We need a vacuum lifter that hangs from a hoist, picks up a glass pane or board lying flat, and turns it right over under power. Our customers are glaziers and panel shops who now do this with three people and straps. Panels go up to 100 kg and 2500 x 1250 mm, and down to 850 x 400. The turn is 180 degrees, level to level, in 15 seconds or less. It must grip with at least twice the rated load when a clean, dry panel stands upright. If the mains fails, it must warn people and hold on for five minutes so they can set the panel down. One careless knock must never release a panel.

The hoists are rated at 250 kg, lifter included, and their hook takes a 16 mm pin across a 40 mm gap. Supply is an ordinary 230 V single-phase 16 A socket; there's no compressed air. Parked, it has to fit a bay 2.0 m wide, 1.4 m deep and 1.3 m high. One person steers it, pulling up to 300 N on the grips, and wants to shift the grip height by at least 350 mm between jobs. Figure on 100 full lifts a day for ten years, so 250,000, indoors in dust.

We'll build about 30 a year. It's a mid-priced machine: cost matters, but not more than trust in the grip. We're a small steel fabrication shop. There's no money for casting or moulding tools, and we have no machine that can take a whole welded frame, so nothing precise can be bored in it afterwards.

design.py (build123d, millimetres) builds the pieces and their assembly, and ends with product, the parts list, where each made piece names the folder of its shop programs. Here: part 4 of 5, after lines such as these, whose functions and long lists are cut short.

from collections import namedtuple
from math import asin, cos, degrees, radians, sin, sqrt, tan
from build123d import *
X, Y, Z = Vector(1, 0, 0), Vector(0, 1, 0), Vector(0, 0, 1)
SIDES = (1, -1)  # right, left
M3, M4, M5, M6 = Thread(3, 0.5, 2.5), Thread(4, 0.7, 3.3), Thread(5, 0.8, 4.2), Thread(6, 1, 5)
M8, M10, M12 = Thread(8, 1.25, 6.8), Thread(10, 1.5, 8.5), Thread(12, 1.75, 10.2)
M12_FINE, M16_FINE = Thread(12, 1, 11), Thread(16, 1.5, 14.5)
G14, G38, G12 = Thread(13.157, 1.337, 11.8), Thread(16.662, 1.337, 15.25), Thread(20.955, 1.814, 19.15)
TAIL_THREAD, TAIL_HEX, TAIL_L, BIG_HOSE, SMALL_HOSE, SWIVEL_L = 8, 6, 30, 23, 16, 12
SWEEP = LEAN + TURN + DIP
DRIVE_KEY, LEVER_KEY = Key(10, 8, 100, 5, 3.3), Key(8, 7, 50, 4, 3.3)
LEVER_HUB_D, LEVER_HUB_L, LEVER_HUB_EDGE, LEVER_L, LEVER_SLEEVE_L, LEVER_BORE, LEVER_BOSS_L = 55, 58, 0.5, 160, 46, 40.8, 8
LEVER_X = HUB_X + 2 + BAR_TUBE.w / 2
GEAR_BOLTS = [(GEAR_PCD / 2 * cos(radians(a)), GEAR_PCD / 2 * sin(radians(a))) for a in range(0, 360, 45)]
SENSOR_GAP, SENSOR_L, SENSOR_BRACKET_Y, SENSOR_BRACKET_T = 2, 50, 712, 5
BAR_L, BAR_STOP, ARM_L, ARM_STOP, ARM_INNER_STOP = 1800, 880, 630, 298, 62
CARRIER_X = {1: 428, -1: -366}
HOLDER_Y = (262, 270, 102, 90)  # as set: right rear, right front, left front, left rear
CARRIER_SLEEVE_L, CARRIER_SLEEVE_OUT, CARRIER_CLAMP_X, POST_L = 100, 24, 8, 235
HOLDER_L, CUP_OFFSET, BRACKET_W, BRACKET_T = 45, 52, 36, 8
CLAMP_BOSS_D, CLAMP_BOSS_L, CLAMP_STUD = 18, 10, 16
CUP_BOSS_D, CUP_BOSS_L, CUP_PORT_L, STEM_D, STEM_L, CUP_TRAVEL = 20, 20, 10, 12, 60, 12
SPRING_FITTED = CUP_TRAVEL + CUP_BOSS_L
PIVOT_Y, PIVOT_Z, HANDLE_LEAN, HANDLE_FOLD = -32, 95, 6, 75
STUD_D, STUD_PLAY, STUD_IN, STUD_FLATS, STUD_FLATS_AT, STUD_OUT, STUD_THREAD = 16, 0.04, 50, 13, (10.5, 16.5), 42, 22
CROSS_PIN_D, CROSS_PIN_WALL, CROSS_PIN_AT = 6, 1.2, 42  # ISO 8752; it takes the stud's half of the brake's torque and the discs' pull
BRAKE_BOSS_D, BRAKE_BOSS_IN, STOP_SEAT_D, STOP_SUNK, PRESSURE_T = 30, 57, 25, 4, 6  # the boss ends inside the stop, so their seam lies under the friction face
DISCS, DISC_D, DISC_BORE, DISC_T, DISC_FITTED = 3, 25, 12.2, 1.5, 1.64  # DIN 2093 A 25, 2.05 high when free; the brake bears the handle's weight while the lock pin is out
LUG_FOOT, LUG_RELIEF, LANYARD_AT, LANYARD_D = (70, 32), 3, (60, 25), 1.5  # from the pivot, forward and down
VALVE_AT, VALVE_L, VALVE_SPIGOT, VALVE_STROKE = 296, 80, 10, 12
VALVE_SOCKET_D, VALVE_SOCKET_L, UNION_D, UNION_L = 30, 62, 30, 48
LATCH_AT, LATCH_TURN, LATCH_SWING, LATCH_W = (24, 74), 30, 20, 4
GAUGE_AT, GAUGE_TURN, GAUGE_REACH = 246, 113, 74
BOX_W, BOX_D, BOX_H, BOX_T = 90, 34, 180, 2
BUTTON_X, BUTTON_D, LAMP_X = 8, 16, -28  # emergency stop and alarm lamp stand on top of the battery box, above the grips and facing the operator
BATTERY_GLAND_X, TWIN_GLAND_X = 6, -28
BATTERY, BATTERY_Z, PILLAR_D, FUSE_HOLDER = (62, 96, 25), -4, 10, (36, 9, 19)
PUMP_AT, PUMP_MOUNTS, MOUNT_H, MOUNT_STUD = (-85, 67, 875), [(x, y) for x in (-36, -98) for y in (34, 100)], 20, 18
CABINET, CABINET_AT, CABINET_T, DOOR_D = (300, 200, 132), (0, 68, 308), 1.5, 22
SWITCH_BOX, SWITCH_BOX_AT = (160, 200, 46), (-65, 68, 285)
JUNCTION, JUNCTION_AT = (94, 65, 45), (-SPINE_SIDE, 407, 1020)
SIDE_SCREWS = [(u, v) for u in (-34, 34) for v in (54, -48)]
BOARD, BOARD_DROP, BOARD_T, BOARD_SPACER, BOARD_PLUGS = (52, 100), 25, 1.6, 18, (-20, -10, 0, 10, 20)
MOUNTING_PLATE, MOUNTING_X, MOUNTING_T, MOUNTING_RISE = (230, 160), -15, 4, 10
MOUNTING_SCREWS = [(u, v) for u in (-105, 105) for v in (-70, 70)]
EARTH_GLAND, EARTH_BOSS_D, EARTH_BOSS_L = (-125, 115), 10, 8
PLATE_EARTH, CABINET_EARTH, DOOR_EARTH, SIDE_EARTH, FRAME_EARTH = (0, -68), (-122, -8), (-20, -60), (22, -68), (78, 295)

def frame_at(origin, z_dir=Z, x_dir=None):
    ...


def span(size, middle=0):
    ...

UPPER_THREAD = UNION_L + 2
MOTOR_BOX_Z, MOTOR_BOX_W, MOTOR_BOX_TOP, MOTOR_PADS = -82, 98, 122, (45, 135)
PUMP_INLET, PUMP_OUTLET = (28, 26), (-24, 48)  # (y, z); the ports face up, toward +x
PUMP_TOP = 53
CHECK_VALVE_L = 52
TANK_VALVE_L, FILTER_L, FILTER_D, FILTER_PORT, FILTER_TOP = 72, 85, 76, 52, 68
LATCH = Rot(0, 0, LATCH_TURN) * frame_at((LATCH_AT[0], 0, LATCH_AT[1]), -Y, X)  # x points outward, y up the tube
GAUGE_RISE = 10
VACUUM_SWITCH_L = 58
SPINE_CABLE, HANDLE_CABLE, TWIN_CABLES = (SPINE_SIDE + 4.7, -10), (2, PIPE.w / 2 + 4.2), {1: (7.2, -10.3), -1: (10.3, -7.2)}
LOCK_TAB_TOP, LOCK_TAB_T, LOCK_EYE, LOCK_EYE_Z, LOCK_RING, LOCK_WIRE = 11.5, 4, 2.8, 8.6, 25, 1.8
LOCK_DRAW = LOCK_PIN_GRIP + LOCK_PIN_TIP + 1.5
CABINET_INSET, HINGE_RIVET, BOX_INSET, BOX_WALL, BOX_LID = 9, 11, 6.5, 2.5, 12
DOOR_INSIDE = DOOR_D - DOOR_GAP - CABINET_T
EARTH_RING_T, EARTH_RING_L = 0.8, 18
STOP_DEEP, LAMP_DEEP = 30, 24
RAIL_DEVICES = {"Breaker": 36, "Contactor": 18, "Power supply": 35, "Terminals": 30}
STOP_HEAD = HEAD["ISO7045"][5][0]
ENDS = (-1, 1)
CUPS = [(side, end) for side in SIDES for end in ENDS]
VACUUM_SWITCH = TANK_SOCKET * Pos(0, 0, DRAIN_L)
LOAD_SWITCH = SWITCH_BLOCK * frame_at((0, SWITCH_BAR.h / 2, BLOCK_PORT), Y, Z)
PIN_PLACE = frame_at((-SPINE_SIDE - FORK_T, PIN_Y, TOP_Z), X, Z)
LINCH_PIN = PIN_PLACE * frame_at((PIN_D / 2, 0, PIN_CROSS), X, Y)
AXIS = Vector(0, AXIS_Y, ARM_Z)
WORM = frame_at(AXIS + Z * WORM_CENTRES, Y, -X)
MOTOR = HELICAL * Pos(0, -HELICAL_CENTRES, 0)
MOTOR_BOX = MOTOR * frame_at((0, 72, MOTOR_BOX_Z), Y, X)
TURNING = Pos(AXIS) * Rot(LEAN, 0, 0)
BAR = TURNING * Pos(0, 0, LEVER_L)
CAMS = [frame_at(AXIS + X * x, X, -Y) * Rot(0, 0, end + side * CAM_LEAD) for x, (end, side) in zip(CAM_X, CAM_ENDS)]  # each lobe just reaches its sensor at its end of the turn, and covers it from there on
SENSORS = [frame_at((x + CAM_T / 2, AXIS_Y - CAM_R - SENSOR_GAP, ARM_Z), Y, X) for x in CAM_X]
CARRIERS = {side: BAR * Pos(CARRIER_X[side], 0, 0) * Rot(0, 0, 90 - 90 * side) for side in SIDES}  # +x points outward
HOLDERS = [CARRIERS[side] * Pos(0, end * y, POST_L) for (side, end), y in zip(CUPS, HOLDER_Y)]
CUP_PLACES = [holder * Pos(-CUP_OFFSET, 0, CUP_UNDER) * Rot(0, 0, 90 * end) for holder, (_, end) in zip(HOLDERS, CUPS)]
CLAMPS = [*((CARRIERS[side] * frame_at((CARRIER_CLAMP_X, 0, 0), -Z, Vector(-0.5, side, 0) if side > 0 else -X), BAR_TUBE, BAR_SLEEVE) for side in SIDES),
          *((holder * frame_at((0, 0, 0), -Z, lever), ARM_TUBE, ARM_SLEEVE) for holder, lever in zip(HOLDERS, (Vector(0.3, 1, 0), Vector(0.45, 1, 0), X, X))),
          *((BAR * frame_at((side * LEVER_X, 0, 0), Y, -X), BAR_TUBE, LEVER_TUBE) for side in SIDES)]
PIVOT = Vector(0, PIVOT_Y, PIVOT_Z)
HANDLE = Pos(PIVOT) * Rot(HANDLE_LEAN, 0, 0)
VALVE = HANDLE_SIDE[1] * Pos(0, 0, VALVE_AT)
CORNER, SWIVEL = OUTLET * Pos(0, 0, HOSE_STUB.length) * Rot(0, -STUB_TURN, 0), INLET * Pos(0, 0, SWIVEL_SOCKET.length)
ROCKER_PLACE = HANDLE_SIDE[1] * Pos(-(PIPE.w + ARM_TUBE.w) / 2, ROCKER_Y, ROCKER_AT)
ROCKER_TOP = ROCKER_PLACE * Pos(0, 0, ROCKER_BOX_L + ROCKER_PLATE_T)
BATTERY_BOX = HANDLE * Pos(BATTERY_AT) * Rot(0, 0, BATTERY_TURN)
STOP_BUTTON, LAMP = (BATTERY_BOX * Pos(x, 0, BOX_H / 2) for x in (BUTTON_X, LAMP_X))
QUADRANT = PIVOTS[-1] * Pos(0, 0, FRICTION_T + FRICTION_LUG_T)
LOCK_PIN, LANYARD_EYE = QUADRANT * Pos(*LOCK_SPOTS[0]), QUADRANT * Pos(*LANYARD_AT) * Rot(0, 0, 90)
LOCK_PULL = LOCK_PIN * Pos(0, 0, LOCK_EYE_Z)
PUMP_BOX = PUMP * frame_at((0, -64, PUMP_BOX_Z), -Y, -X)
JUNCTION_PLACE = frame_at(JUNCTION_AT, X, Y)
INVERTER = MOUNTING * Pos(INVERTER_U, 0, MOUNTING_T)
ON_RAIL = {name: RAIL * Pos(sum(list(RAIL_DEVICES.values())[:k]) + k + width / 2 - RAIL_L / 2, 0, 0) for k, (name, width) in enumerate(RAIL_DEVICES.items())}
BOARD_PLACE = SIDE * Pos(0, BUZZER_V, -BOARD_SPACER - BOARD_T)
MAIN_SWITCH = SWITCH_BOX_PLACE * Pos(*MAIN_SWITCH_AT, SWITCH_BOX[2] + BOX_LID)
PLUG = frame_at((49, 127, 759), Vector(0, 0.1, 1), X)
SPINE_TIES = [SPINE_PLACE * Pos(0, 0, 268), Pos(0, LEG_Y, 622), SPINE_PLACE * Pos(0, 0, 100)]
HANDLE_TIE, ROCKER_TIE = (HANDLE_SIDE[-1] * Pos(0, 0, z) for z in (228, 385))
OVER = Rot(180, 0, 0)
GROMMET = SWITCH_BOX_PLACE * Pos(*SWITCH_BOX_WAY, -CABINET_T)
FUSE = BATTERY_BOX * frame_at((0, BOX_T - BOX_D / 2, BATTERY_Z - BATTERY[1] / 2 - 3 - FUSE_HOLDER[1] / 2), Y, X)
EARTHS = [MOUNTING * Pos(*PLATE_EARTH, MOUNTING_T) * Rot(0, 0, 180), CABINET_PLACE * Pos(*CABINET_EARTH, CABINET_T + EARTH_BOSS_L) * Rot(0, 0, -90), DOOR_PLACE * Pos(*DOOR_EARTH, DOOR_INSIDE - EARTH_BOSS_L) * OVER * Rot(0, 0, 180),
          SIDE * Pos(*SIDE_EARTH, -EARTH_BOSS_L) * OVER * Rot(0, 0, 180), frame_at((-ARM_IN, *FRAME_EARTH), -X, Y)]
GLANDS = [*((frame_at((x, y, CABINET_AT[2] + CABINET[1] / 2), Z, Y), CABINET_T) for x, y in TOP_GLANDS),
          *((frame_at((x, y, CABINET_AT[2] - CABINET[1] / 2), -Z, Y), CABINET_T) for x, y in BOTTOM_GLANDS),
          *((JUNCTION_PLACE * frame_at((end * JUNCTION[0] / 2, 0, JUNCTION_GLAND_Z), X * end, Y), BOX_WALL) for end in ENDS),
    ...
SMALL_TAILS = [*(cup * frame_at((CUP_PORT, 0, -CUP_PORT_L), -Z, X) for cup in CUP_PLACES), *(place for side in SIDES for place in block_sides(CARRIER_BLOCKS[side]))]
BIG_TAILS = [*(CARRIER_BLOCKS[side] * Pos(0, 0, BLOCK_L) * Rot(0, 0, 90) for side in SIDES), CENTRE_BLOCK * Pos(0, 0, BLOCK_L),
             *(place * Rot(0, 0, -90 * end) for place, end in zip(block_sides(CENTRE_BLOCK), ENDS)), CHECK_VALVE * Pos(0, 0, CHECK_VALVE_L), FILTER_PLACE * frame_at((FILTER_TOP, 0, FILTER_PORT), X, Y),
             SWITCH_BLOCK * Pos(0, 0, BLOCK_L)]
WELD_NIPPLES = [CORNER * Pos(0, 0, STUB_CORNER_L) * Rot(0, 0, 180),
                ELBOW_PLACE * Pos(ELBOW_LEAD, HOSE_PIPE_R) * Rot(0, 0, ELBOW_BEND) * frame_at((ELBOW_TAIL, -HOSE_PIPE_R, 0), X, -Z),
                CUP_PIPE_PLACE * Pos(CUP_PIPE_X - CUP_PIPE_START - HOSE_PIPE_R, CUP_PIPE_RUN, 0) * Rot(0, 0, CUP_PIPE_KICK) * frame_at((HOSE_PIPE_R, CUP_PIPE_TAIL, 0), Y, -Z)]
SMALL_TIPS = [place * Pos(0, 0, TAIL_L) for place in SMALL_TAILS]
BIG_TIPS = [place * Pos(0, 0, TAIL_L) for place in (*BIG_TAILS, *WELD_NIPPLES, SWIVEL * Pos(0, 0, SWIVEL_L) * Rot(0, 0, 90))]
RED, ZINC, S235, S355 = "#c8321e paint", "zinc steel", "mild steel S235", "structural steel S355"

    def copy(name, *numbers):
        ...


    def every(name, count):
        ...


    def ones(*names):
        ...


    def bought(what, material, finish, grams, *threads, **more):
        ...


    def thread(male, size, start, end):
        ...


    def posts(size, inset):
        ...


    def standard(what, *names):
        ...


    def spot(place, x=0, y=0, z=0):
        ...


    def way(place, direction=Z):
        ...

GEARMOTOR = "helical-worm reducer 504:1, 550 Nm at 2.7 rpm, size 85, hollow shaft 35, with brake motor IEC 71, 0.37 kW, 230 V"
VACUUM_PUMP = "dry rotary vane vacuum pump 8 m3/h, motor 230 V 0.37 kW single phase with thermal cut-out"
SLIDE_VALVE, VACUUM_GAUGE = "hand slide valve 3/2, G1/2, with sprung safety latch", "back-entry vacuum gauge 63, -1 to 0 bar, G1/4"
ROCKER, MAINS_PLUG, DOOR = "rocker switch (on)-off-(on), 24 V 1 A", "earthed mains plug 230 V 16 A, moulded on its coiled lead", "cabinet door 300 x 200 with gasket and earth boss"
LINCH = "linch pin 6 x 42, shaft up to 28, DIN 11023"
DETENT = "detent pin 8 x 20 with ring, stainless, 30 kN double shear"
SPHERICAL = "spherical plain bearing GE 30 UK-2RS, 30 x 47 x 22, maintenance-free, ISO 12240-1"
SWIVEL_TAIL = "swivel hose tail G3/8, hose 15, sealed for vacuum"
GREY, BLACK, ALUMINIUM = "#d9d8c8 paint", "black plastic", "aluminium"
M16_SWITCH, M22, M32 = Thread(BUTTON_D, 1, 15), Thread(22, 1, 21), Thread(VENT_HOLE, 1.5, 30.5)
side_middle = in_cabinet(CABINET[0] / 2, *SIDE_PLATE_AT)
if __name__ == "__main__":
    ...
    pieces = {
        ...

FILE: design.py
        "Pump body": bought(VACUUM_PUMP, "cast iron", "#1e2024 paint", 3600, *(thread(False, G12, (PUMP_TOP, *port), (PUMP_TOP - 14, *port)) for port in (PUMP_INLET, PUMP_OUTLET))),
        "Pump cowl": bought(VACUUM_PUMP, "PP", "#2c2e31 plastic", 110),
        "Pump terminal box": bought(VACUUM_PUMP, "PA6", BLACK, 80),
        "Pump capacitor": bought(VACUUM_PUMP, "PP", "white plastic", 110),
        "Silencer": bought("exhaust silencer G1/2", ALUMINIUM, ALUMINIUM, 30, thread(True, G12, 0, -10)),
        "Check valve": bought("vacuum check valve G1/2 to G3/8", "PA6-GF30", BLACK, 90, thread(True, G12, 0, -10), thread(False, G38, CHECK_VALVE_L, CHECK_VALVE_L - 12)),
        "Filter": bought("vacuum inlet filter with paper element, G1/2", "steel DC01", "black paint", 420, thread(False, G12, 0, 16), thread(False, G38, (FILTER_TOP, 0, FILTER_PORT), (FILTER_TOP - 12, 0, FILTER_PORT))),
        "Tank valve": bought("in-line vacuum check valve, G1/2 male at both ends, soft seat", "brass CW617N", "nickel", 290, thread(True, G12, 0, -12), thread(True, G12, TANK_VALVE_L, TANK_VALVE_L + 12)),
        "Pump mount": bought("rubber buffer mount 25 x 20 M6, two studs 18 mm", "rubber NR", "black rubber", 31, thread(True, M6, MOUNT_H, MOUNT_H + MOUNT_STUD), thread(True, M6, 0, -MOUNT_STUD)),
        "Vacuum switch": bought("diaphragm vacuum switch G1/4, open until -75 kPa is reached, 24 V", ALUMINIUM, BLACK, 120, thread(True, G14, 0, -TAIL_THREAD)),
        "Load switch": bought("diaphragm vacuum switch G1/4, two breakers, closed until -20 kPa is reached, 24 V", ALUMINIUM, BLACK, 120, thread(True, G14, 0, -TAIL_THREAD)),
        **{name: bought("screw plug G1/4 DIN 910 with seal", S235, finish, 22, thread(True, G14, 0, -TAIL_THREAD)) for name, finish in (("Drain plug", ZINC), ("Socket plug", RED))},
        "Small tail": bought("hose tail G1/4, hose 10", "brass CW617N", "nickel", 24, thread(True, G14, 0, -TAIL_THREAD)),
        "Big tail": bought("hose tail G3/8, hose 15", "brass CW617N", "nickel", 36, thread(True, G38, 0, -TAIL_THREAD)),
        "Weld nipple": bought("weld-on barbed hose nipple 16, hose 15", S235, RED, 17),
        "Swivel body": bought(SWIVEL_TAIL, "brass CW617N", "nickel", 28, thread(True, G38, 0, -TAIL_THREAD)),
        "Swivel tail": bought(SWIVEL_TAIL, "brass CW617N", "nickel", 32),
        "Small clip": bought("worm-drive hose clip 12-20", "stainless steel 304", "stainless steel", 12),
        "Big clip": bought("worm-drive hose clip 16-27", "stainless steel 304", "stainless steel", 15),
        "Inlet screen": bought("filter screen disc 12", "stainless steel 304", "blackened steel", 0.5),
        "Valve body": bought(SLIDE_VALVE, "brass CW617N", "nickel", 210, thread(True, G12, 0, -VALVE_SPIGOT), thread(True, G12, VALVE_L, VALVE_L + VALVE_SPIGOT)),
        "Valve sleeve": bought(SLIDE_VALVE, ALUMINIUM, "#1c1e26 paint", 70),
        "Valve latch": bought(SLIDE_VALVE, "stainless steel 304", "stainless steel", 12),
        "Gauge elbow": bought("long elbow G1/4, male to female", "brass CW617N", RED, 110, thread(True, G14, (VALVE_SOCKET_D / 2, 0, 0), (VALVE_SOCKET_D / 2 - 8, 0, 0)),
                              thread(False, G14, (GAUGE_REACH, 0, GAUGE_RISE + 6), (GAUGE_REACH, 0, 5))),
        "Gauge case": bought(VACUUM_GAUGE, "steel DC01", "black paint", 105, thread(True, G14, 0, -10)),
        "Gauge dial": bought(VACUUM_GAUGE, ALUMINIUM, "white paint", 5),
        "Gauge window": bought(VACUUM_GAUGE, "acrylic", "clear", 5),
        "Grip": bought("ribbed handlebar grip 22 x 125", "rubber EPDM", "black rubber", 55),
        "Clamp lever": bought("adjustable clamping lever M8 x 16, lever 63 mm", "zinc", "black paint", 80, thread(True, M8, 0, -CLAMP_STUD)),
        **{name: bought("ribbed tube end plug 35 x 35 x 1-2.5", "LDPE", BLACK, 6) for name in ("Arm plug", "Rocker box plug")},
        "Bar plug": bought("ribbed tube end plug 40 x 40 x 1-3", "LDPE", "grey plastic", 8),
        **{name: bought("cable tie 4.8 x 280", "PA6", BLACK, 1.5, flexible=True) for name in ("Spine tie", "Handle tie", "Rocker tie")},
        "Gear washer": bought("conical spring washer DIN 6796, 8", "spring steel", ZINC, 3),
        "Disc spring": bought("series A Belleville disc 25 x 12.2 x 1.5, pressed by 0.41 mm", "spring steel", "blackened steel", 4.4),
        "Cross pin": bought(f"slotted spring pin {CROSS_PIN_D} x {BRAKE_BOSS_D}, heavy duty, ISO 8752", "spring steel", "blackened steel", 4.1),
        "Friction washer": bought("resin-bonded friction facing 50 x 16.5 x 2", "phenolic laminate", "#4a4038 plastic", 7),
        "Bearing outer ring": bought(SPHERICAL, "bearing steel 100Cr6", "steel", 75),
        "Bearing inner ring": bought(SPHERICAL, "bearing steel 100Cr6", "chrome", 75),
        "Guide bush": bought("wrapped PTFE composite bush 12 x 14 x 10, ISO 3547", "steel DC01", "tin", 3),
        "End spring washer": bought("conical spring washer DIN 6796, 10", "spring steel", ZINC, 6.5),
        "Packing washer": bought("large washer DIN 440, 6.6 x 22 x 2", S235, ZINC, 5.4),
        "Shim": bought("shim ring 30 x 42 x 2, DIN 988", "steel C45", "steel", 10.6),
        "Linch pin": bought(LINCH, S235, ZINC, 13.9),
        "Linch ring": bought(LINCH, "spring steel", ZINC, 10),
        "Lock pin": bought(DETENT, "stainless steel 304", "stainless steel", 15.2),
        "Lock ring": bought(DETENT, "stainless steel 304", "stainless steel", 1.45),
        "Lanyard eye": bought(f"crimp eye M4 for wire rope {LANYARD_D}", "stainless steel 304", "stainless steel", 1.5),
        "Cup stem": bought("shoulder screw 12 x 60, M10, ISO 7379, with locking patch", "alloy steel 42CrMo4", "blackened steel", 76, thread(True, M10, -STEM_L, -STEM_L - 16)),
        **{name: bought(f"parallel key DIN6885 A {key.w} x {key.h} x {key.length}", "steel C45", "steel", grams) for name, key, grams in (("Drive key", DRIVE_KEY, 61), ("Lever key", LEVER_KEY, 21))},
        "End switch": bought("inductive proximity sensor M12 x 1, 4 mm, 24 V, normally closed", "brass CW617N", "nickel", 30, thread(True, M12_FINE, 0, -SENSOR_L)),
        **{name: bought("thin nut M12 x 1", "brass CW617N", "nickel", 4, thread(False, M12_FINE, 0, 4)) for name in ("End switch nut", "Lamp nut")},
        "Cabinet": bought("steel cabinet 300 x 200 x 155 with earth boss, punched to order", "steel DC01", GREY, 2300, *posts(CABINET, CABINET_INSET),
                          thread(False, M4, (*CABINET_EARTH, CABINET_T + EARTH_BOSS_L), (*CABINET_EARTH, CABINET_T)),
                          *(thread(False, M4, (u - MOUNTING_X, v, CABINET_T + MOUNTING_RISE), (u - MOUNTING_X, v, CABINET_T + 1)) for u, v in MOUNTING_SCREWS),
                          *(thread(False, M4, side_middle + Vector(0, v, u), side_middle + Vector(5, v, u)) for u, v in SIDE_SCREWS)),
        "Door": bought(DOOR, "steel DC01", GREY, 900, thread(False, M4, (*DOOR_EARTH, DOOR_INSIDE - EARTH_BOSS_L), (*DOOR_EARTH, DOOR_INSIDE))),
        "Door seal": bought(DOOR, "rubber EPDM", "black rubber", 40),
        "Switch box": bought("plastic enclosure 160 x 200, base", "ABS V0", "#b9b9b2 plastic", 300, *posts(SWITCH_BOX, BOX_INSET)),
        "Switch box lid": bought("plastic enclosure 160 x 200, lid", "ABS V0", "#b9b9b2 plastic", 120),
        "Junction box": bought("junction box 94 x 65 x 57 with three-way terminal, base", "PC V0", "#d4d8cc plastic", 80, *posts(JUNCTION, BOX_INSET)),
        "Junction lid": bought("junction box 94 x 65 x 57, lid", "PC V0", "#d4d8cc plastic", 30),
        "Gland": bought("cable gland M16 x 1.5, cable 4.5 to 10 mm, nylon", "PA6", "light grey plastic", 6, thread(True, M16_FINE, 0, -8)),
        "Gland nut": bought("gland locknut M16 x 1.5, nylon", "PA6", "light grey plastic", 1.3, thread(False, M16_FINE, 0, 5)),
        "Grommet": bought("rubber grommet for a 20 mm hole, 20 x 15, 1.5 mm panel", "rubber EPDM", "black rubber", 2, flexible=True),
        "Earth ring": bought("crimp ring terminal M4, 1.5-2.5 mm2", "copper", "tin", 0.8),
        "Vent hood": bought("cabinet vent hood M32 x 1.5", "ABS V0", "#deded8 plastic", 30, thread(True, M32, 0, -9)),
        "Vent nut": bought("locknut M32 x 1.5, nylon", "PA6", "light grey plastic", 3, thread(False, M32, 0, 5)),
        "Main switch": bought("rotary main switch head, 22 mm", "PA6", "#2c3034 plastic", 35, thread(True, M22, -BOX_WALL, -BOX_WALL - 8)),
        "Main contacts": bought("main switch block, two poles, 230 V 16 A, with auxiliary contact", "PA6-GF30 V0", BLACK, 70, thread(False, M22, -BOX_WALL, -BOX_WALL - 9)),
        "Stop button": bought("emergency stop mushroom head 30, 16 mm, latching, twist release", "PA6", "red plastic", 12, thread(True, M16_SWITCH, -BOX_T, -BOX_T - 8)),
        "Stop contacts": bought("emergency stop contact block, two breakers, 24 V", "PA6-GF30 V0", BLACK, 7, thread(False, M16_SWITCH, -BOX_T, -BOX_T - 9)),
        "Alarm lamp": bought("panel indicator lamp 12 mm, flashing LED, 12 V 15 mA, red", "brass CW617N", "red plastic", 12, thread(True, M12_FINE, 0, -LAMP_DEEP)),
        "Rocker body": bought(ROCKER, "PA6", BLACK, 12),
        "Rocker": bought(ROCKER, "PA6", "grey plastic", 4),
        "Battery": bought("sealed lead battery 12 V 0.8 Ah", "ABS", BLACK, 350),
        "Battery fuse": bought("self-adhesive in-line fuse holder with fuse 1 A", "PA6", BLACK, 6),
        "Inverter": bought("frequency inverter 0.37 kW, 230 V 1-phase in, 2.4 A out, with brake relay", "PC-ABS V0", "dark grey plastic", 800),
        "Rail": bought("top hat rail 35 x 7.5, EN 60715", "galvanised steel DX51D", ZINC, 42),
        "Breaker": bought("circuit breaker, two poles, C10, 230 V", "PA6-GF30 V0", "white plastic", 220),
        "Contactor": bought("contactor, two poles, 230 V 20 A, coil 24 V", "PA6-GF30 V0", "light grey plastic", 130),
        "Power supply": bought("rail power supply 230 V to 24 V 1.5 A", "PC V0", "dark grey plastic", 120),
        "Terminals": bought("rail terminals 2.5 mm2 with earth block", "PA6 V0", "grey plastic", 55),
        "Mains plug": bought(MAINS_PLUG, "PVC", "#a8404c plastic", 60),
        "Plug pin": bought(MAINS_PLUG, "brass C260", "brass", 3),
        "Board spacer": bought(f"hexagon spacer M3 x {BOARD_SPACER}", "brass C360", "brass", 3, thread(False, M3, 0, BOARD_SPACER)),
        **standard("ISO7045 M3x6", "Board screw", "Spacer screw"),
        **standard("ISO7045 M4x6", "Earth screw", "Rail screw", "Side screw", "Lanyard screw"),
        **standard("ISO7045 M4x8", "Case screw", "Inverter screw", "Junction screw"),
        **standard("ISO7045 M4x10", "Plate screw", "Switch box screw"),
        **standard("ISO7045 M4x12", "Door screw", "Lid screw", "Junction lid screw"),
        **standard("ISO7045 M5x35", "Inner stop", "Outer stop"),
        **standard("ISO7045 M5x40", "Bar stop"),
        **standard("ISO4762 M6x20", "Cabinet bolt"),
        **standard("ISO4017 M8x20", "Pivot bolt"),
        **standard("ISO4017 M8x25", "Gear bolt"),
        **standard("ISO4017 M10x25", "End bolt"),
        **standard("ISO4762 M10x30", "Housing screw"),
        **standard("ISO4026 M5x12", "Tongue screw"),
        **standard("ISO4026 M6x10", "Cam screw"),
        **standard("ISO10511 M4", "Switch box nut"),
        **standard("ISO7040 M6", "Mount nut", "Shelf nut", "Cabinet nut"),
        **standard("ISO7040 M12", "Brake nut"),
        **standard("ISO7089 M8", "Pivot washer"),
        **standard("ISO7089 M16", "Pin washer"),
    }
    for name, threads in {"Union": [thread(False, G12, 0, UNION_L)], "Upper tube": [thread(True, G12, 0, UPPER_THREAD)], "Pivot stud": [thread(True, M12, STUD_OUT - STUD_THREAD, STUD_OUT)]}.items():
        pieces[name]["threads"] = threads

    # ------------------------------------------------------------ bodies and joins

    CARRIER_NAMES = ["right carrier", "left carrier"]
    CUP_NAMES = ["right rear", "right front", "left front", "left rear"]
    HANDLE_WELDS = [("Left tube-1", "Brake boss-1"), ("Lower tube-1", "Cross tube-1"), ("Valve socket-1", "Lower tube-1"), ("Guard-1", "Left tube-1"), ("Guard-1", "Upper tube-1"),
                    ("Right grip tube-1", "Upper tube-1"), ("Left grip tube-1", "Left tube-1"), ("Battery strap-1", "Left grip tube-1"), ("Rocker box-1", "Upper tube-1"), ("Rocker box-1", "Right grip tube-1"), ("Rocker plate-1", "Rocker box-1"),
                    ("Handle stop-1", "Brake boss-1"), ("Hose stub-1", "Cross tube-1"), ("Stub corner-1", "Hose stub-1"), ("Weld nipple-1", "Stub corner-1"), ("Swivel socket-1", "Left tube-1"), ("Pivot boss-1", "Cross tube-1"), ("Brake boss-1", "Cross tube-1"),
                    ("Battery cover-1", "Battery strap-1"), *((c, "Battery cover-1") for c in every("Box pillar", 4))]
    # The pump's rotor, the switches, the door and the two clamp levers that centre the crossbar are listed with what carries them
    bodies = {
        "frame": ones("Spine"),
        "turning frame": ones("Worm wheel", "Shaft", "Drive key", "Crossbar", "Centre block") + copy("Clamp lever", 7, 8) + copy("Big tail", 3, 4, 5) + copy("Big clip", 3, 4, 5) + every("Cam", len(CAMS)) + every("Cam screw", len(CAMS))
        + [c for name in ("Lever key", "Lever hub", "Lever post", "Lever sleeve", "Lever boss", "Shim", "Bearing inner ring", "End washer", "End spring washer", "End bolt", "Bar plug", "Bar stop") for c in every(name, 2)],
        "worm": ones("Worm"),
        "rotor": ones("Motor rotor", "Pinion"),
        "handle": sorted({c for pair in HANDLE_WELDS for c in pair})
        + ones("Valve body", "Union", "Gauge elbow", "Gauge case", "Gauge dial", "Gauge window", "Rocker box plug", "Rocker body", "Rocker", "Battery case", "Battery", "Battery fuse", "Battery pad")
        + ones("Socket plug", "Swivel body", "Stop button", "Stop contacts", "Alarm lamp", "Lamp nut", "Handle tie", "Rocker tie") + every("Grip", 2) + every("Battery strip", 2) + every("Case screw", 4)
        + ones("Pivot bolt", "Pivot sleeve", "Pivot washer", "Pivot stud", "Cross pin", "Pressure plate", "Brake nut") + every("Friction washer", 2) + every("Disc spring", DISCS)
        + copy("Big clip", 9) + copy("Gland", 11, 12, 15) + copy("Gland nut", 11, 12, 15),
        "lock pin": ones("Lock pin"),
        "lock ring": ones("Lock ring"),
        "valve sleeve": ones("Valve sleeve"),
        "valve latch": ones("Valve latch"),
        "swivel": ones("Swivel tail") + copy("Big clip", 12),
        "pin": ones("Hanging pin", "Pin washer"),
        "linch pin": ones("Linch pin", "Linch ring"),
        "plug": ones("Mains plug") + every("Plug pin", 2),
    }
    for n, name in enumerate(CARRIER_NAMES, 1):
        bodies[name] = [f"{part}-{n}" for part in ("Carrier sleeve", "Carrier post", "Cup arm", "Carrier block", "Clamp boss", "Big tail", "Big clip")]
        bodies[name] += [c for part in ("Arm plug", "Inner stop", "Outer stop") for c in copy(part, 2 * n - 1, 2 * n)] + [c for part in ("Small tail", "Small clip") for c in copy(part, 2 * n + 3, 2 * n + 4)]
        bodies[f"{name} clamp"] = copy("Clamp lever", n)
    for n, name in enumerate(CUP_NAMES, 1):
        bodies[f"{name} holder"] = [f"Holder sleeve-{n}", f"Cup bracket-{n}", f"Cup guide-{n}", f"Clamp boss-{n + 2}", f"Cup spring-{n}", *copy("Guide bush", 2 * n - 1, 2 * n)]
        bodies[f"{name} clamp"] = copy("Clamp lever", n + 2)
        bodies[f"{name} cup"] = [f"{part}-{n}" for part in ("Cup plate", "Cup boss", "Cup port", "Seal ring", "Cup face", "Inlet screen", "Cup stem", "Small tail", "Small clip")]

    # Tubes and plates are MIG-welded, bosses and sheet TIG-welded; the seams of tank, handle and cups are airtight.
    # Pipe threads are set with locking sealant, and screws that have neither lock nut nor conical washer with threadlocker
    welds = [("Spine-1", "Neck-1"), ("Top tube-1", "Spine-1"), ("Tank cap-1", "Neck-1"), ("Tank cap-2", "Top tube-1"), ("Shelf post-1", "Spine-1"),
             ("Pump shelf-1", "Shelf post-1"), ("Junction bracket-1", "Top tube-1"), ("Sensor bracket-1", "Left arm-1"), ("Port socket-1", "Spine-1"), ("Drain socket-1", "Heel tube-1"), ("Switch socket-1", "Heel tube-1"),
             ("Tank elbow-1", "Heel tube-1"), ("Weld nipple-2", "Tank elbow-1"), ("Switch block-1", "Heel tube-1"), ("Cup pipe-1", "Switch block-1"), ("Cup pipe-1", "Right arm-1"), ("Weld nipple-3", "Cup pipe-1"),
             ("Centre block-1", "Crossbar-1"), ("Handle lug-1", "Right leg-1"), ("Friction lug-1", "Left leg-1"), ("Friction lug-1", "Left arm-1"), ("Earth boss-1", "Side plate-1"), *HANDLE_WELDS]
    for n, leg, arm in zip((1, 2), ones("Right leg", "Left leg"), ones("Right arm", "Left arm")):
        welds += [(c, leg) for c in (arm, f"Mitre plate-{n}", f"Cabinet lug-{n}", "Heel tube-1")]
        welds += [(c, arm) for c in (*ones("Heel tube", "Front bar", "Skid"), f"Shaft sleeve-{n}", *copy("Arm boss", 2 * n - 1, 2 * n))]
        welds += [(f"{a}-{n}", f"{b}-1") for a, b in (("Shoulder", "Neck"), ("Fork cheek", "Top tube"), ("Fork cheek", "Fork end"), ("Skid post", "Skid"), ("Skid post", "Heel tube"))]
        welds += [(f"{a}-{n}", f"{b}-{n}") for a, b in (("Shoulder", "Mitre plate"), ("Lever post", "Lever hub"), ("Lever sleeve", "Lever post"), ("Lever boss", "Lever sleeve"), ("Carrier post", "Carrier sleeve"),
                                                        ("Cup arm", "Carrier post"), ("Carrier block", "Carrier sleeve"), ("Clamp boss", "Carrier sleeve"))]
    for n in range(1, 5):
        welds += [(f"Cup bracket-{n}", f"Holder sleeve-{n}"), (f"Cup guide-{n}", f"Cup bracket-{n}"), (f"Clamp boss-{n + 2}", f"Holder sleeve-{n}"), (f"Cup boss-{n}", f"Cup plate-{n}"), (f"Cup port-{n}", f"Cup plate-{n}")]
    SPIGOTS = every("Big tail", 8) + every("Weld nipple", 3) + ones("Swivel tail")
    joins = [[a, b, "weld"] for a, b in welds]
    joins += [[f"{part}-{n}", f"Cup plate-{n}", "glue"] for part in ("Seal ring", "Cup face") for n in range(1, 5)] + [["Battery pad-1", "Battery case-1", "glue"]]
    joins += [[c, "Battery cover-1", "glue"] for c in every("Battery strip", 2) + ones("Battery fuse")]
    joins += [[c, "Spine-1", "tie"] for c in copy("Spine tie", 1, 3)] + [["Spine tie-2", "Neck-1", "tie"]] + [[c, "Left tube-1", "tie"] for c in ones("Handle tie", "Rocker tie")]
    joins += [[f"Inlet screen-{n}", f"Cup face-{n}", "press"] for n in range(1, 5)] + [[f"Arm plug-{n}", f"Cup arm-{(n + 1) // 2}", "press"] for n in range(1, 5)]
    joins += [[f"Guide bush-{n}", f"Cup guide-{(n + 1) // 2}", "press"] for n in range(1, 9)]
    joins += [[f"Bearing outer ring-{n}", f"Bearing housing-{n}", "press"] for n in (1, 2)] + [[f"Bar plug-{n}", "Crossbar-1", "press"] for n in (1, 2)]
    joins += [["Grip-1", "Right grip tube-1", "press"], ["Grip-2", "Left grip tube-1", "press"], ["Rocker box plug-1", "Rocker box-1", "press"], ["Cross pin-1", "Brake boss-1", "press"], ["Cross pin-1", "Pivot stud-1", "press"]]
    joins += [[f"Small clip-{n}", f"Small tail-{n}", "clamp"] for n in range(1, 9)] + [[f"Big clip-{n}", spigot, "clamp"] for n, spigot in enumerate(SPIGOTS, 1)]
    joins += [[f"{name}-1", "Rail-1", "snap"] for name in RAIL_DEVICES] + [["Rocker body-1", "Rocker plate-1", "snap"], ["Grommet-1", "Cabinet-1", "snap"]]

    # ------------------------------------------------------------ joints

    joints = [
        {"name": "turn", "type": "hinge", "on": "frame", "moves": "turning frame", "at": list(AXIS), "axis": [1, 0, 0], "range": [-SWEEP, 0]},
        {"name": "worm", "type": "hinge", "on": "frame", "moves": "worm", "at": spot(WORM), "axis": [0, 1, 0]},
        {"name": "rotor", "type": "hinge", "on": "frame", "moves": "rotor", "at": spot(MOTOR), "axis": [0, 1, 0]},
        {"name": "handle", "type": "hinge", "on": "frame", "moves": "handle", "at": list(PIVOT), "axis": [1, 0, 0], "range": [0, HANDLE_FOLD], "after": {"lock pin": LOCK_DRAW},
         "holds_by": ["Lock pin-1", "Friction lug-1"]},
        {"name": "lock pin", "type": "slide", "on": "handle", "moves": "lock pin", "at": spot(LOCK_PIN), "axis": way(LOCK_PIN), "range": [0, LOCK_DRAW], "loose": True,
         "holds_by": ["Lock pin-1", "Handle stop-1"]},  # it is taken out by hand, and goes back into the stop through another hole of the quadrant
        {"name": "lock ring", "type": "hinge", "on": "lock pin", "moves": "lock ring", "at": spot(LOCK_PULL), "axis": way(LOCK_PULL, X), "range": [0, 180], "slack": True},
        {"name": "valve latch", "type": "hinge", "on": "handle", "moves": "valve latch", "at": spot(VALVE * LATCH), "axis": way(VALVE * LATCH), "range": [0, LATCH_SWING], "holds_by": "hand"},
        {"name": "valve", "type": "slide", "on": "handle", "moves": "valve sleeve", "at": spot(VALVE), "axis": way(VALVE), "range": [0, VALVE_STROKE], "after": {"valve latch": LATCH_SWING},
         "holds_by": ["Valve sleeve-1", "Valve body-1"]},
        {"name": "swivel", "type": "hinge", "on": "handle", "moves": "swivel", "at": spot(SWIVEL), "axis": way(SWIVEL), "slack": True},
        {"name": "pin", "type": "hinge", "on": "frame", "moves": "pin", "at": spot(PIN_PLACE), "axis": [1, 0, 0], "holds_by": "load"},  # free to turn, and it draws out once the linch pin is off
        {"name": "linch pin", "type": "hinge", "on": "pin", "moves": "linch pin", "at": spot(LINCH_PIN), "axis": way(LINCH_PIN), "slack": True},
        {"name": "plug", "type": "ball", "on": "frame", "moves": "plug", "at": spot(PLUG, z=62), "axis": way(PLUG), "range": [-5, 5], "slack": True},  # it dangles on its lead
    ]
    stops = [{"joint": "handle", "at": at, "between": ["Handle stop-1", other]} for at, other in ((0, "Left leg-1"), (HANDLE_FOLD, "Left arm-1"))]
    stops += [{"joint": "lock pin", "at": 0, "between": ["Lock pin-1", "Friction lug-1"]}]
    stops += [{"joint": "valve", "at": at, "between": ["Valve sleeve-1", "Valve body-1"]} for at in (0, VALVE_STROKE)]
    stops += [{"joint": "valve latch", "at": at, "between": ["Valve latch-1", "Valve body-1"]} for at in (0, LATCH_SWING)]
    springs, LOOSE = [], 180

    def clamped_slide(name, on, clamp, n, place, axis, ends, sleeve, tube, meets):
        joints.append({"name": name, "type": "slide", "on": on, "moves": name, "at": spot(place), "axis": way(place, axis), "range": ends, "after": {clamp: LOOSE}, "holds_by": [f"Clamp lever-{n}", tube]})
        joints.append({"name": clamp, "type": "screw", "on": name, "moves": clamp, "at": spot(CLAMPS[n - 1][0]), "axis": way(CLAMPS[n - 1][0]), "pitch": M8.pitch, "range": [0, LOOSE]})
        stops.extend({"joint": name, "at": at, "between": [sleeve, other]} for at, other in zip(ends, meets))

    for n, (name, side) in enumerate(zip(CARRIER_NAMES, SIDES), 1):
        inner, outer = LEVER_X + LEVER_SLEEVE_L / 2 + CARRIER_SLEEVE_L - CARRIER_SLEEVE_OUT, BAR_STOP - STOP_HEAD / 2 - CARRIER_SLEEVE_OUT
        clamped_slide(name, "turning frame", f"{name} clamp", n, CARRIERS[side], X, [end - abs(CARRIER_X[side]) for end in (inner, outer)], f"Carrier sleeve-{n}", "Crossbar-1", [f"Lever sleeve-{n}", f"Bar stop-{n}"])
    for n, (name, (side, end), holder, cup) in enumerate(zip(CUP_NAMES, CUPS, HOLDERS, CUP_PLACES), 1):
        reach = (HOLDER_L + STOP_HEAD) / 2
        clamped_slide(f"{name} holder", CARRIER_NAMES[side < 0], f"{name} clamp", n + 2, holder, Y * end, [ARM_INNER_STOP + reach - HOLDER_Y[n - 1], ARM_STOP - reach - HOLDER_Y[n - 1]],
                      f"Holder sleeve-{n}", f"Cup arm-{1 + (side < 0)}", [f"Inner stop-{n}", f"Outer stop-{n}"])
        joints.append({"name": f"{name} cup", "type": "slide", "on": f"{name} holder", "moves": f"{name} cup", "at": spot(cup), "axis": way(cup), "range": [-CUP_TRAVEL, 0]})  # it also swivels as far as its hose lets it
        stops += [{"joint": f"{name} cup", "at": at, "between": [f"{part}-{n}", f"Cup guide-{n}"]} for at, part in ((0, "Cup stem"), (-CUP_TRAVEL, "Cup boss"))]
        springs.append({"copy": f"Cup spring-{n}", "from": [f"{name} holder", spot(cup, z=-SPRING_FITTED)], "to": [f"{name} cup", spot(cup)]})

    # ------------------------------------------------------------ hoses and cables

    def mouth(body, place, z=0, into=False):
        """A cable's point on a spigot or in a gland, leaving it or running into it."""
        return [body, spot(place, z=z), way(place, -Z if into else Z)]

    def via(body, *points, place=Location()):
        return [[body, spot(place, *point)] for point in points]

    def cable(d, finish, *points):
        """Points without a direction take the one from the point before to the point after."""
        for k, point in enumerate(points):
            if len(point) == 2:
                point.append(list((Vector(points[min(k + 1, len(points) - 1)][1]) - Vector(points[max(k - 1, 0)][1])).normalized()))
        return {"d": d, "finish": finish, "through": list(points)}

    def hose(d, finish, body, start, points, other, end):
        return cable(d, finish, mouth(body, start), *points, mouth(other, end, into=True))

    def gland_way(n, into, body="frame", shift=0):
        return [mouth(body, GLANDS[n - 1][0] * Pos(0, shift), z, into) for z in ((24, -9) if into else (-9, 24))]

    def coil(points, radius, pitch):
        path, turns = Spline(*points), []
        count, side = round(path.length / pitch) * 3, X
        for k in range(count + 1):
            along = path % (k / count)
            side = (side - along * side.dot(along)).normalized()
            out = side.rotate(Axis((0, 0, 0), along), 120 * k)
            turns.append(["frame", list(path @ (k / count) + out * radius), list((along.cross(out) * radius * 6.28 + along * pitch).normalized())])
        return turns

    RUBBER, CLEAR_HOSE, TWIN = "black rubber", "#d9cfcb plastic", 2.2
    cup_hoses = [[(376, -296, 275), (380, -230, 192), (382, -141, 174)], [(376, 306, 290), (378, 234, 217), (380, 140, 194)],
                 [(-316, 200, 305), (-318, 210, 230), (-318, 134, 192)], [(-316, -184, 312), (-318, -234, 268), (-318, -200, 220), (-318, -110, 204)]]
    cables = [hose(SMALL_HOSE, CLEAR_HOSE, f"{name} cup", SMALL_TIPS[k], via(CARRIER_NAMES[k // 2], *cup_hoses[k], place=TURNING), CARRIER_NAMES[k // 2], SMALL_TIPS[k + 4]) for k, name in enumerate(CUP_NAMES)]
    cables += [
        # the carriers' hoses are 0.85 and 1.2 m long, and reach them at their outer stops
        hose(BIG_HOSE, RUBBER, "right carrier", BIG_TIPS[0], via("right carrier", (357, -42, 361), (341, -147, 354), (339, -181, 236), place=TURNING)
             + via("turning frame", (339, -87, 96), (335, -16, 66), (295, 40, 82), (228, 50, 132), place=TURNING), "turning frame", BIG_TIPS[4]),
        hose(BIG_HOSE, RUBBER, "left carrier", BIG_TIPS[1], via("left carrier", (-269, -49, 348), (-217, -139, 363), (-227, -211, 298), (-292, -193, 210), (-362, -125, 146), (-391, -5, 87), place=TURNING)
             + via("turning frame", (-301, 58, 69), (-183, 37, 145), (-63, 33, 145), place=TURNING), "turning frame", BIG_TIPS[3]),
        # the loop across the turning joint is 0.85 m long: with the cups down it hangs free under the frame
        hose(BIG_HOSE, RUBBER, "frame", BIG_TIPS[10], via("frame", (124, 521, 65), (119, 611, 42), (118, 730, 24), (118, 849, 42), (117, 941, 95), (116, 959, 214)), "turning frame", BIG_TIPS[2]),
        # the cup hose's loop has 385 mm free, and passes outside the tank hose
        hose(BIG_HOSE, RUBBER, "handle", BIG_TIPS[8], via("handle", (50, -133, 136), (7, -136, 179), (-31, -121, 196), (-63, -90, 193), (-75, -51, 178)) + via("frame", (-60, -13, 161), (-25, 12, 154)), "frame", BIG_TIPS[7]),
        # the tank hose has 180 mm free between spigots that stay 165 to 168 mm apart: its arch swings with the handle and is never pulled; drawn as a plain curve
        hose(BIG_HOSE, RUBBER, "frame", BIG_TIPS[9], [], "swivel", BIG_TIPS[11]),
        hose(BIG_HOSE, "#cfc8e0 plastic", "frame", BIG_TIPS[5], via("frame", (-111, 110, 1070), (-120, 165, 1115), (-148, 228, 1050)), "frame", BIG_TIPS[6]),
        # a coated wire lanyard keeps the lock pin with the lifter
        hose(LANYARD_D, BLACK, "frame", LANYARD_EYE * frame_at((EARTH_RING_L, 0, 2.6), X), via("frame", (54, 70, 4), (28, 87, 6), (-4, 86, 8), place=QUADRANT),
             "lock ring", LOCK_PULL * frame_at((0, LOCK_RING - LOCK_WIRE, 0), Y)),
    ]

    # Supply rails:
    #   230 V, 10 A: plug, coiled lead, junction box, main switch, breaker; from there the pump (3 A), the 24 V supply and the contactor.
    #   230 V, 5 A behind the contactor: inverter, which feeds the turning motor (3 x 230 V, 2.4 A, 3.6 A peak) and its brake (0.2 A) through one 7-core cable.
    #   24 V, 1.5 A: emergency stop on the handle, in series with the contactor's coil (0.1 A), which drops the inverter and so applies the brake;
    #     alarm board (0.13 A), which stays silent only while 24 V comes back to it through the vacuum switch on the tank. The open valve joins
    #     the cups to the tank, so a leak at a cup sounds it; the shut valve leaves the tank its vacuum, so the empty lifter is quiet.
    #   24 V, 0.1 A from the inverter: rocker and four end switches, to its inputs; a cam that opens an end switch stops that direction.
    #     Each direction has two in series. Switches 3 and 4 open at level, and the load switch bridges them only while the cups are vented:
    #     with a panel on the cups, or a broken lead, the turn ends at level, and only empty cups run on to switches 1 and 2.
    #   12 V, 0.8 Ah, 1 A fuse: battery, charged by the alarm board; through the main switch's auxiliary contact it feeds the sounder (10 mA) and the alarm lamp (15 mA).
    #   Earth: plug, junction box, earth block; from there both motors, and a screw each on mounting plate, cabinet, door, side plate and frame.
    # The five leads to the alarm board end in five different plugs: JST VH 2-way (24 V), PH 2-way (vacuum switch), XH 2-way (battery), XH 3-way (main switch), PH 3-way (lamp).
    # A cable's cores are drawn as one sheath, which ends at one of their terminals
    def terminal(name, end, shift=0):
        height = {"Terminals": 30, "Power supply": 45}.get(name, 42.5)
        return ON_RAIL[name] * frame_at((shift, end * height, 22), Y * end)

    def inverter_terminal(end, shift, row=0):
        return INVERTER * frame_at((shift, end * 58, 70 + 10 * row), Y * end)

    def wire(finish, start, points, end, d=3):
        return hose(d, finish, "frame", start, [point if isinstance(point, list) else via("frame", point)[0] for point in points], "frame", end)

    def earth_wire(n, shift, *points, d=3):
        return wire("#7fb22a plastic", terminal("Terminals", -1, shift), points, EARTHS[n - 1] * frame_at((EARTH_RING_L, 0, 2.6), X), d)

    def grommet_way(u, v, into):
        return mouth("frame", GROMMET * Pos(u, v), into=into)

    def board_plug(k):
        return BOARD_PLACE * frame_at((BOARD_PLUGS[k], 3 - BOARD_DROP - BOARD[1] / 2, BOARD_T + 3), -Y)

    def twin_way(side):
        """The cables of emergency stop and lamp run side by side: past the battery, and through a two-hole insert in each gland."""
        s, x = side * TWIN, side * TWIN - BATTERY[0] / 2 - 6
        return [*(mouth("handle", BATTERY_BOX * Pos(x, 10, z), into=True) for z in span(-BATTERY[1], BATTERY_Z)), *gland_way(15, False, "handle", s),
                *via("handle", (s - 112, 23 + s, 274 - s), place=HANDLE), mouth("handle", HANDLE_TIE * Pos(*TWIN_CABLES[side]), into=True),
                *via("handle", (s - 147, -32, 232), (s - 144, -14, 176)), *via("frame", (s - 108, 40 - s, 160), (s - 50, 70 - s, 158), (s - 4, 112 - s, 112), (s + 24, 148, 130)), *gland_way(8, True, shift=s)]

    def sensor_cable(k):
        """Two of them share each gland."""
        gland_number, s, x = 4 - k // 2, TWIN * (-1) ** k, -130 - 6 * k
        return cable(4, RUBBER, mouth("frame", SENSORS[k], -SENSOR_L, True), *via("frame", (x, 580, 100), (x - 4, 400, 100), (x + 2, 230, 115)), *gland_way(gland_number, True, shift=s),
                     mouth("frame", inverter_terminal(-1, 22 + 9 * (k // 2), k % 2), into=True))

    # The coiled lead lies parked over the frame; in use it rises to the hoist, out of the panel's way.
    COILED_LEAD = [(-25, 392, 905), (-14, 362, 798), (-20, 339, 696), (-30, 303, 609), (-45, 235, 566), (-62, 160, 590), (-120, 135, 650), (-195, 150, 740), (-205, 150, 860),
                   (-178, 128, 925), (-152, 92, 960), (-118, 52, 988), (-72, 66, 996), (-60, 115, 962), (-20, 154, 927), (46, 152, 874)]

    def main_terminal(u):
        return MAIN_SWITCH * frame_at((18, u, -30), X)

    cables += [
        cable(7, RUBBER, mouth("frame", JUNCTION_PLACE * frame_at((10, 0, 14), X)), *gland_way(10, False), *via("frame", (-2, 508, 1040), (-22, 475, 1056), (-34, 420, 1046), (-36, 392, 1000), (-36, 398, 935)),
              *coil(COILED_LEAD, 12, 15), mouth("plug", PLUG, 62, True)),
        cable(9, RUBBER, mouth("frame", JUNCTION_PLACE * frame_at((-10, 0, 14), -X)), *gland_way(9, False), *via("frame", (20, 292, 1000), (27, 251, 916)),
              mouth("frame", SPINE_TIES[0] * Pos(*SPINE_CABLE), into=True), mouth("frame", SPINE_TIES[2] * Pos(*SPINE_CABLE), into=True), *via("frame", (25.5, 48, 680)), mouth("frame", SPINE_TIES[1] * Pos(*SPINE_CABLE), into=True),
              *via("frame", (36, 24, 578), (66, 38, 537), (90, 68, 500)), *gland_way(2, True), *via("frame", (60, 104, 377), (0, 100, 370)), mouth("frame", terminal("Terminals", 1, -8), into=True)),
        cable(8, RUBBER, mouth("frame", terminal("Breaker", 1, -8)), *via("frame", (104, 100, 378)), *gland_way(1, False), *via("frame", (116, 78, 540), (105, 70, 678), (90, 39, 748), (70, -5, 812)),
              mouth("frame", PUMP_BOX * frame_at((15, 34, 17), Y), 23, True), mouth("frame", PUMP_BOX * frame_at((15, 34, 17), Y), -6, True)),
        cable(9, RUBBER, mouth("frame", inverter_terminal(-1, -2)), *gland_way(5, False), *via("frame", (-85, 200, 140), (-110, 320, 165), (-118, 420, 212)),
              mouth("frame", MOTOR_BOX * frame_at((MOTOR_BOX_W / 2, 15, 20), X), 23, True), mouth("frame", MOTOR_BOX * frame_at((MOTOR_BOX_W / 2, 15, 20), X), -30, True)),
        *(sensor_cable(k) for k in range(len(SENSORS))),
        cable(8, RUBBER, mouth("handle", ROCKER_TOP * OVER, 16), *gland_way(11, False, "handle"), *via("handle", (-12, -108, 554), (-70, -103, 528)),
              *(mouth("handle", tie * Pos(*HANDLE_CABLE), into=True) for tie in (ROCKER_TIE, HANDLE_TIE)), *via("handle", (-145, -61, 190), (-143, -61, 149), (-133, -38, 130)),
              *via("frame", (-118, -7, 138), (-104, 24, 151), (-94, 58, 146), (-80, 105, 106), (-44, 146, 120)), *gland_way(6, True), mouth("frame", inverter_terminal(-1, -26), into=True)),
        hose(5, RUBBER, "handle", BATTERY_BOX * Pos(0, -4, BATTERY_Z - BATTERY[1] / 2) * OVER, [], "handle", FUSE * frame_at((0, -FUSE_HOLDER[1] / 2, 11), -Y)),
        cable(5, RUBBER, mouth("handle", FUSE * frame_at((BATTERY_GLAND_X, FUSE_HOLDER[1] / 2, BOX_D / 2 - BOX_T), Y)), *gland_way(12, False, "handle"), *via("handle", (-72, -50, 360), (-104, -40, 285), (-108, -28, 212)),
              *via("frame", (-78, 20, 176), (-44, 80, 140), (-22, 120, 104), (-5, 149, 128)), *gland_way(7, True), *via("frame", (30, 162, 238), (112, 140, 240)), mouth("frame", board_plug(2), into=True)),
        cable(4, RUBBER, mouth("frame", VACUUM_SWITCH, VACUUM_SWITCH_L), *via("frame", (108, 146, 140)), *gland_way(14, True, shift=TWIN), *via("frame", (112, 132, 244)), mouth("frame", board_plug(1), into=True)),
        cable(4, RUBBER, mouth("frame", LOAD_SWITCH, VACUUM_SWITCH_L), *gland_way(14, True, shift=-TWIN), *via("frame", (66, 176, 236), (0, 182, 228), (-42, 166, 228)), mouth("frame", inverter_terminal(-1, -14), into=True)),
        cable(4, RUBBER, mouth("handle", STOP_BUTTON * frame_at((-10, 6, 6 - STOP_DEEP), -X)), *via("handle", (LAMP_X, 11, 62), place=BATTERY_BOX), *twin_way(-1),
              *via("frame", (0, 150, 290), (-18, 138, 362)), mouth("frame", terminal("Terminals", 1, 11), into=True)),
        cable(4, RUBBER, mouth("handle", LAMP * Pos(-3, 3) * OVER, LAMP_DEEP), *twin_way(1), *via("frame", (36, 143, 247), (80, 165, 262), (122, 160, 250)), mouth("frame", board_plug(4), into=True)),
        wire("red plastic", terminal("Power supply", -1, -8), [(40, 110, 238), (114, 116, 244)], board_plug(0), 4),
        wire("grey plastic", terminal("Terminals", -1, 11), [(-28, 104, 242), (-37, 92, 222), grommet_way(-3, -2, False), (-56, 44, 216)], main_terminal(-10), 4),
        wire("brown plastic", main_terminal(0), [(-52, 42, 222), grommet_way(3, -2, True), (-20, 98, 219), (20, 104, 224), (70, 105, 240)], terminal("Breaker", -1), 4),
        wire("white plastic", main_terminal(10), [(-54, 43, 231), grommet_way(0, 3.5, True), (-30, 96, 222), (10, 126, 226), (62, 150, 228), (116, 150, 242)], board_plug(3), 4),
        wire("brown plastic", terminal("Breaker", 1, 8), [(58, 103, 366)], terminal("Contactor", 1, -4)),
        wire("blue plastic", terminal("Breaker", 1), [(50, 116, 378)], terminal("Power supply", 1)),
        wire("brown plastic", terminal("Contactor", -1), [(30, 135, 250), (-15, 160, 330), (-35, 152, 386)], inverter_terminal(1, -15), 4),
        wire("red plastic", terminal("Power supply", 1, 10), [(2, 114, 372)], terminal("Terminals", 1, 2)),
        wire("red plastic", terminal("Terminals", 1, 6), [(-6, 112, 378), (30, 112, 384)], terminal("Contactor", 1, 4)),
        wire("blue plastic", terminal("Contactor", -1, 6), [(30, 105, 246)], terminal("Power supply", -1, 6)),
        earth_wire(1, -8, (6, 100, 256), (22, 90, 247)),
        earth_wire(2, -12, (12, 112, 252), (60, 116, 248), (108, 96, 248), (122, 82, 264)),
        earth_wire(3, 0, (-14, 125, 246), (-16, 175, 240), (20, 188, 280), (68, 196, 276), (68, 208, 250)),
        earth_wire(4, -4, (2, 116, 240), (70, 122, 230), (124, 116, 233)),
        earth_wire(5, 5, (-34, 113, 243), (-96, 115, 240), *gland_way(13, False), (-146, 118, 160), (-168, 124, 200), (-166, 126, 272), d=5),
    ]

    # ------------------------------------------------------------ order of assembly

    def put(copies, direction=None, travel=60, place=Location(), **more):
        step = {"put": [copies] if isinstance(copies, str) else copies, **more}
        return {**step, "from": way(place, direction), "travel": travel} if direction is not None else step

    def moved(copies, *moves, place=Location(), **more):
        return put(copies, path=[way(place, move) for move in moves], **more)

    def group(name, *steps):
        return {"group": name, "steps": list(steps)}

    def glands(*numbers):
        return [step for n in numbers for step in (put(f"Gland-{n}", Z, 40, GLANDS[n - 1][0]), moved(f"Gland nut-{n}", -Z * 8, *GLAND_NUT_WAY[n], place=GLANDS[n - 1][0]))]

    def tail_and_clip(size, n):
        place = (SMALL_TAILS if size == "Small" else BIG_TAILS)[n - 1]
        return [put(f"{size} tail-{n}", Z, 16, place), put(f"{size} clip-{n}", Z, 16, place)]

    def earth(n):
        return [put(f"Earth {part}-{n}", Z, 20, EARTHS[n - 1]) for part in ("ring", "screw")]

    def out_of(place, move):
        return Vector(way(place.inverse(), move))

    GLAND_NUT_WAY = {n: [out_of(GLANDS[n - 1][0], move) for move in moves] for n, moves in {
        **{n: [-Z * 20, Y * 160] for n in (1, 2)}, **{n: [Z * 20, Y * 160] for n in (*range(3, 9), 13, 14)}, 9: [X * 60], 10: [X * 60],
        11: [Vector(way(ROCKER_PLACE, -Z * 60))], **{n: [Vector(way(BATTERY_BOX, Y * 50))] for n in (12, 15)}}.items()}

    order = [
        put("Spine-1"), put("Neck-1", -Z), put("Top tube-1", Y), put("Tank cap-1", -Z), put("Tank cap-2", Y), put("Fork cheek-1", X), put("Fork end-1", -X), put("Fork cheek-2", -X),
        put("Junction bracket-1", -X), put("Port socket-1", -X), put("Shelf post-1", Z), put("Pump shelf-1", -Y, 130),
        group("heel", put("Heel tube-1"), put("Drain socket-1", -Z), put("Switch socket-1", Y), put("Tank elbow-1", -Y), put("Weld nipple-2", Z, 30, WELD_NIPPLES[1]), put("Switch block-1", Z), put(every("Skid post", 2), -Z)),
        put("Shoulder-1", X), put("Shoulder-2", -X), put("Mitre plate-1", X), put("Mitre plate-2", -X), put("Right leg-1", X), put("@heel", -Y, 150), put("Left leg-1", -X),
        put("Right arm-1", X), put("Left arm-1", -X), put(copy("Shaft sleeve", 1) + copy("Arm boss", 1, 2), X), put(copy("Shaft sleeve", 2) + copy("Arm boss", 3, 4), -X), put("Front bar-1", Y), put("Skid-1", -Z, 100),
        put("Sensor bracket-1", Z), put(every("Cabinet lug", 2), Y, 100), put(ones("Handle lug", "Friction lug"), -Y), moved("Cup pipe-1", Y * 40, -X * 20, Z * 80), put("Weld nipple-3", Z, 30, WELD_NIPPLES[2]),
        put("Load switch-1", Y), put("Vacuum switch-1", Y), *tail_and_clip("Big", 8), moved("Drain plug-1", -Z * 12, Y * 60),
        put("Hanging pin-1", -X, 90), put("Pin washer-1", X), put(ones("Linch pin", "Linch ring"), Z),

        group("panel", put("Mounting plate-1"), put("Rail-1", Y), put(every("Rail screw", 2), Y), *earth(1), put("Inverter-1", Y), put(every("Inverter screw", 2), Y, 110), *(put(f"{name}-1", Y, 90) for name in RAIL_DEVICES)),
        group("alarm", put("Side plate-1"), put("Earth boss-1", -X), *earth(4), put("Vent hood-1", X), put("Vent nut-1", -X), put(every("Board spacer", 4), -X), put(every("Spacer screw", 4), X), put("Alarm board-1", -X), put(every("Board screw", 4), -X)),
        group("switch lid", put("Switch box lid-1"), put("Main switch-1", -Y), put("Main contacts-1", Y)),
        group("cabinet", put("Cabinet-1"), *earth(2), *glands(13, 14, *range(1, 9)), put("Grommet-1", -Y, 20), put("Switch box-1", -Y), put(every("Switch box screw", 4), -Y), put(every("Switch box nut", 4), Y, 150), put("@switch lid", -Y), put(every("Lid screw", 4), -Y),
              put("@panel", Y, 150), put(every("Plate screw", 4), Y, 150)),
        put("@cabinet", Y, 260), put(every("Packing washer", 4), Y, 150), *earth(5), put(copy("Cabinet bolt", 1, 2), X), put(copy("Cabinet bolt", 3, 4), -X), moved(copy("Cabinet nut", 1, 2), -X * 10, Y * 150), moved(copy("Cabinet nut", 3, 4), X * 10, Y * 150),
        group("door", put(ones("Door", "Door seal")), *earth(3)),
        put("@alarm", X, 80), put(every("Side screw", 4), X), put("@door", Y), put(every("Door screw", 4), Y),

        put(copy("End switch nut", 5, 6, 7, 8), Y, 40), put(every("End switch", len(SENSORS)), -Y), put(copy("End switch nut", 1, 2, 3, 4), -Y, 40),
        group("drive", put([c for name, entry in pieces.items() if entry.get("bought") == GEARMOTOR for c in every(name, 2 if "bearing" in name or "seal" in name else 1)]),
              put("Torque plate-1", X, 30), *(put(every(name, len(GEAR_BOLTS)), X, 30) for name in ("Gear washer", "Gear bolt"))),
        moved("@drive", -Y * 14, Z * 320, X * 400),
        group("shaft", put("Shaft-1"), put("Drive key-1", -Z, 20, TURNING)),
        *(put(c, Z, 150) for c in every("Cam", len(CAMS))), put("@shaft", X, 560),
        *(step for n, side in enumerate(SIDES, 1) for step in (
            group(f"bearing {n}", put(f"Bearing housing-{n}"), put([f"Bearing outer ring-{n}", f"Bearing inner ring-{n}"], X * side, 30)),
            put(f"Shim-{n}", X * side, 100), put(f"@bearing {n}", X * side, 100), put(copy("Housing screw", 2 * n - 1, 2 * n), X * side))),
        put("Tongue screw-1", Z, 30), *(put(f"Cam screw-{n}", -X, 14, place) for n, place in enumerate(CAMS, 1)), put(every("Lever key", 2), -Z, 20, TURNING),
        group("crossbar", put("Crossbar-1"), put("Centre block-1", Y, 60, BAR), *(step for n in (3, 4, 5) for step in tail_and_clip("Big", n))),
        put("@crossbar", Z, 200, BAR),
    ]
    for n, side in enumerate(SIDES, 1):
        order += [group(f"lever {n}", put(f"Lever hub-{n}"), put(f"Lever post-{n}", Z, 60, BAR), put(f"Lever sleeve-{n}", Z, 60, BAR), put(f"Lever boss-{n}", Y, 30, BAR)),
                  put(f"@lever {n}", X * side, 720), *(put(f"End {part}-{n}", X * side) for part in ("washer", "spring washer", "bolt")), put(f"Clamp lever-{n + 6}", Y, 40, BAR)]
        steps = [put(f"Carrier sleeve-{n}"), put(f"Carrier post-{n}", Z, 60, BAR), put(f"Cup arm-{n}", Z, 60, BAR), put(f"Clamp boss-{n}", -Z, 30, BAR), put(f"Carrier block-{n}", X * -side, 60, BAR),
                 *tail_and_clip("Big", n), *tail_and_clip("Small", 2 * n + 3), *tail_and_clip("Small", 2 * n + 4)]
        for k, end in zip((2 * n - 1, 2 * n), ENDS):
            order += [group(f"cup {k}", put(f"Cup plate-{k}"), put([f"Cup boss-{k}", f"Cup port-{k}"], -Z, 30, BAR), *tail_and_clip("Small", k), put(f"Seal ring-{k}", Z, 30, BAR), put(f"Cup face-{k}", Z, 30, BAR), put(f"Inlet screen-{k}", Z, 30, BAR)),
                      group(f"holder {k}", put(f"Holder sleeve-{k}"), put(f"Cup bracket-{k}", X * -side), put(f"Cup guide-{k}", -Z, 30, BAR), put(f"Clamp boss-{k + 2}", -Z, 30, BAR),
                            put(f"Guide bush-{2 * k - 1}", -Z, 20, BAR), put(f"Guide bush-{2 * k}", Z, 20, BAR), put(f"Cup spring-{k}", Z, 50, BAR), put(f"@cup {k}", Z, 80, BAR), put(f"Cup stem-{k}", -Z, 90, BAR))]
            steps += [put(f"Inner stop-{k}", -Z, 45, BAR), put(f"@holder {k}", Y * end, 330, CARRIERS[side]), put(f"Outer stop-{k}", -Z, 45, BAR), put(f"Arm plug-{k}", Y * end, 30, CARRIERS[side]), put(f"Clamp lever-{k + 2}", -Z, 40, BAR)]
        order += [group(f"carrier {n}", *steps), put(f"@carrier {n}", X * side, 640), put(f"Bar stop-{n}", Z, 45, BAR), put(f"Bar plug-{n}", X * side, 30), put(f"Clamp lever-{n}", -Z, 30, BAR)]
    order += [
        group("pump", put([c for name, entry in pieces.items() if entry.get("bought") == VACUUM_PUMP for c in every(name, {"Pump bearing": 2, "Pump vane": 4}.get(name, 1))]),
              put(every("Pump mount", 4), -Z, 30), moved(copy("Mount nut", 1, 3), Z * 13.5, -Y * 70), moved(copy("Mount nut", 2, 4), Z * 13.5, Y * 70), put("Silencer-1", Z), put("Check valve-1", Z), *tail_and_clip("Big", 6)),
        moved("@pump", Z * 20, -Y * 220), put(every("Shelf nut", 4), -Z, 30), put("Tank valve-1", -X), put("Filter-1", -X), *tail_and_clip("Big", 7),
        put("Junction box-1", X), put(every("Junction screw", 2), X), *glands(9, 10), put("Junction lid-1", X), put(every("Junction lid screw", 4), X), put(ones("Mains plug") + every("Plug pin", 2), X, 120),
        put(every("Spine tie", len(SPINE_TIES)), in_place="tied"),
        *(put(f"Big clip-{n}", Z, 16, BIG_TIPS[n - 1]) for n in (10, 11)),
        group("battery box", put("Battery strap-1"), put("Battery cover-1", Y, 70, BATTERY_BOX), put(every("Box pillar", 4), Y, 50, BATTERY_BOX)),
        group("battery case", put("Battery case-1"), put("Battery pad-1", -Y, 40, BATTERY_BOX)),
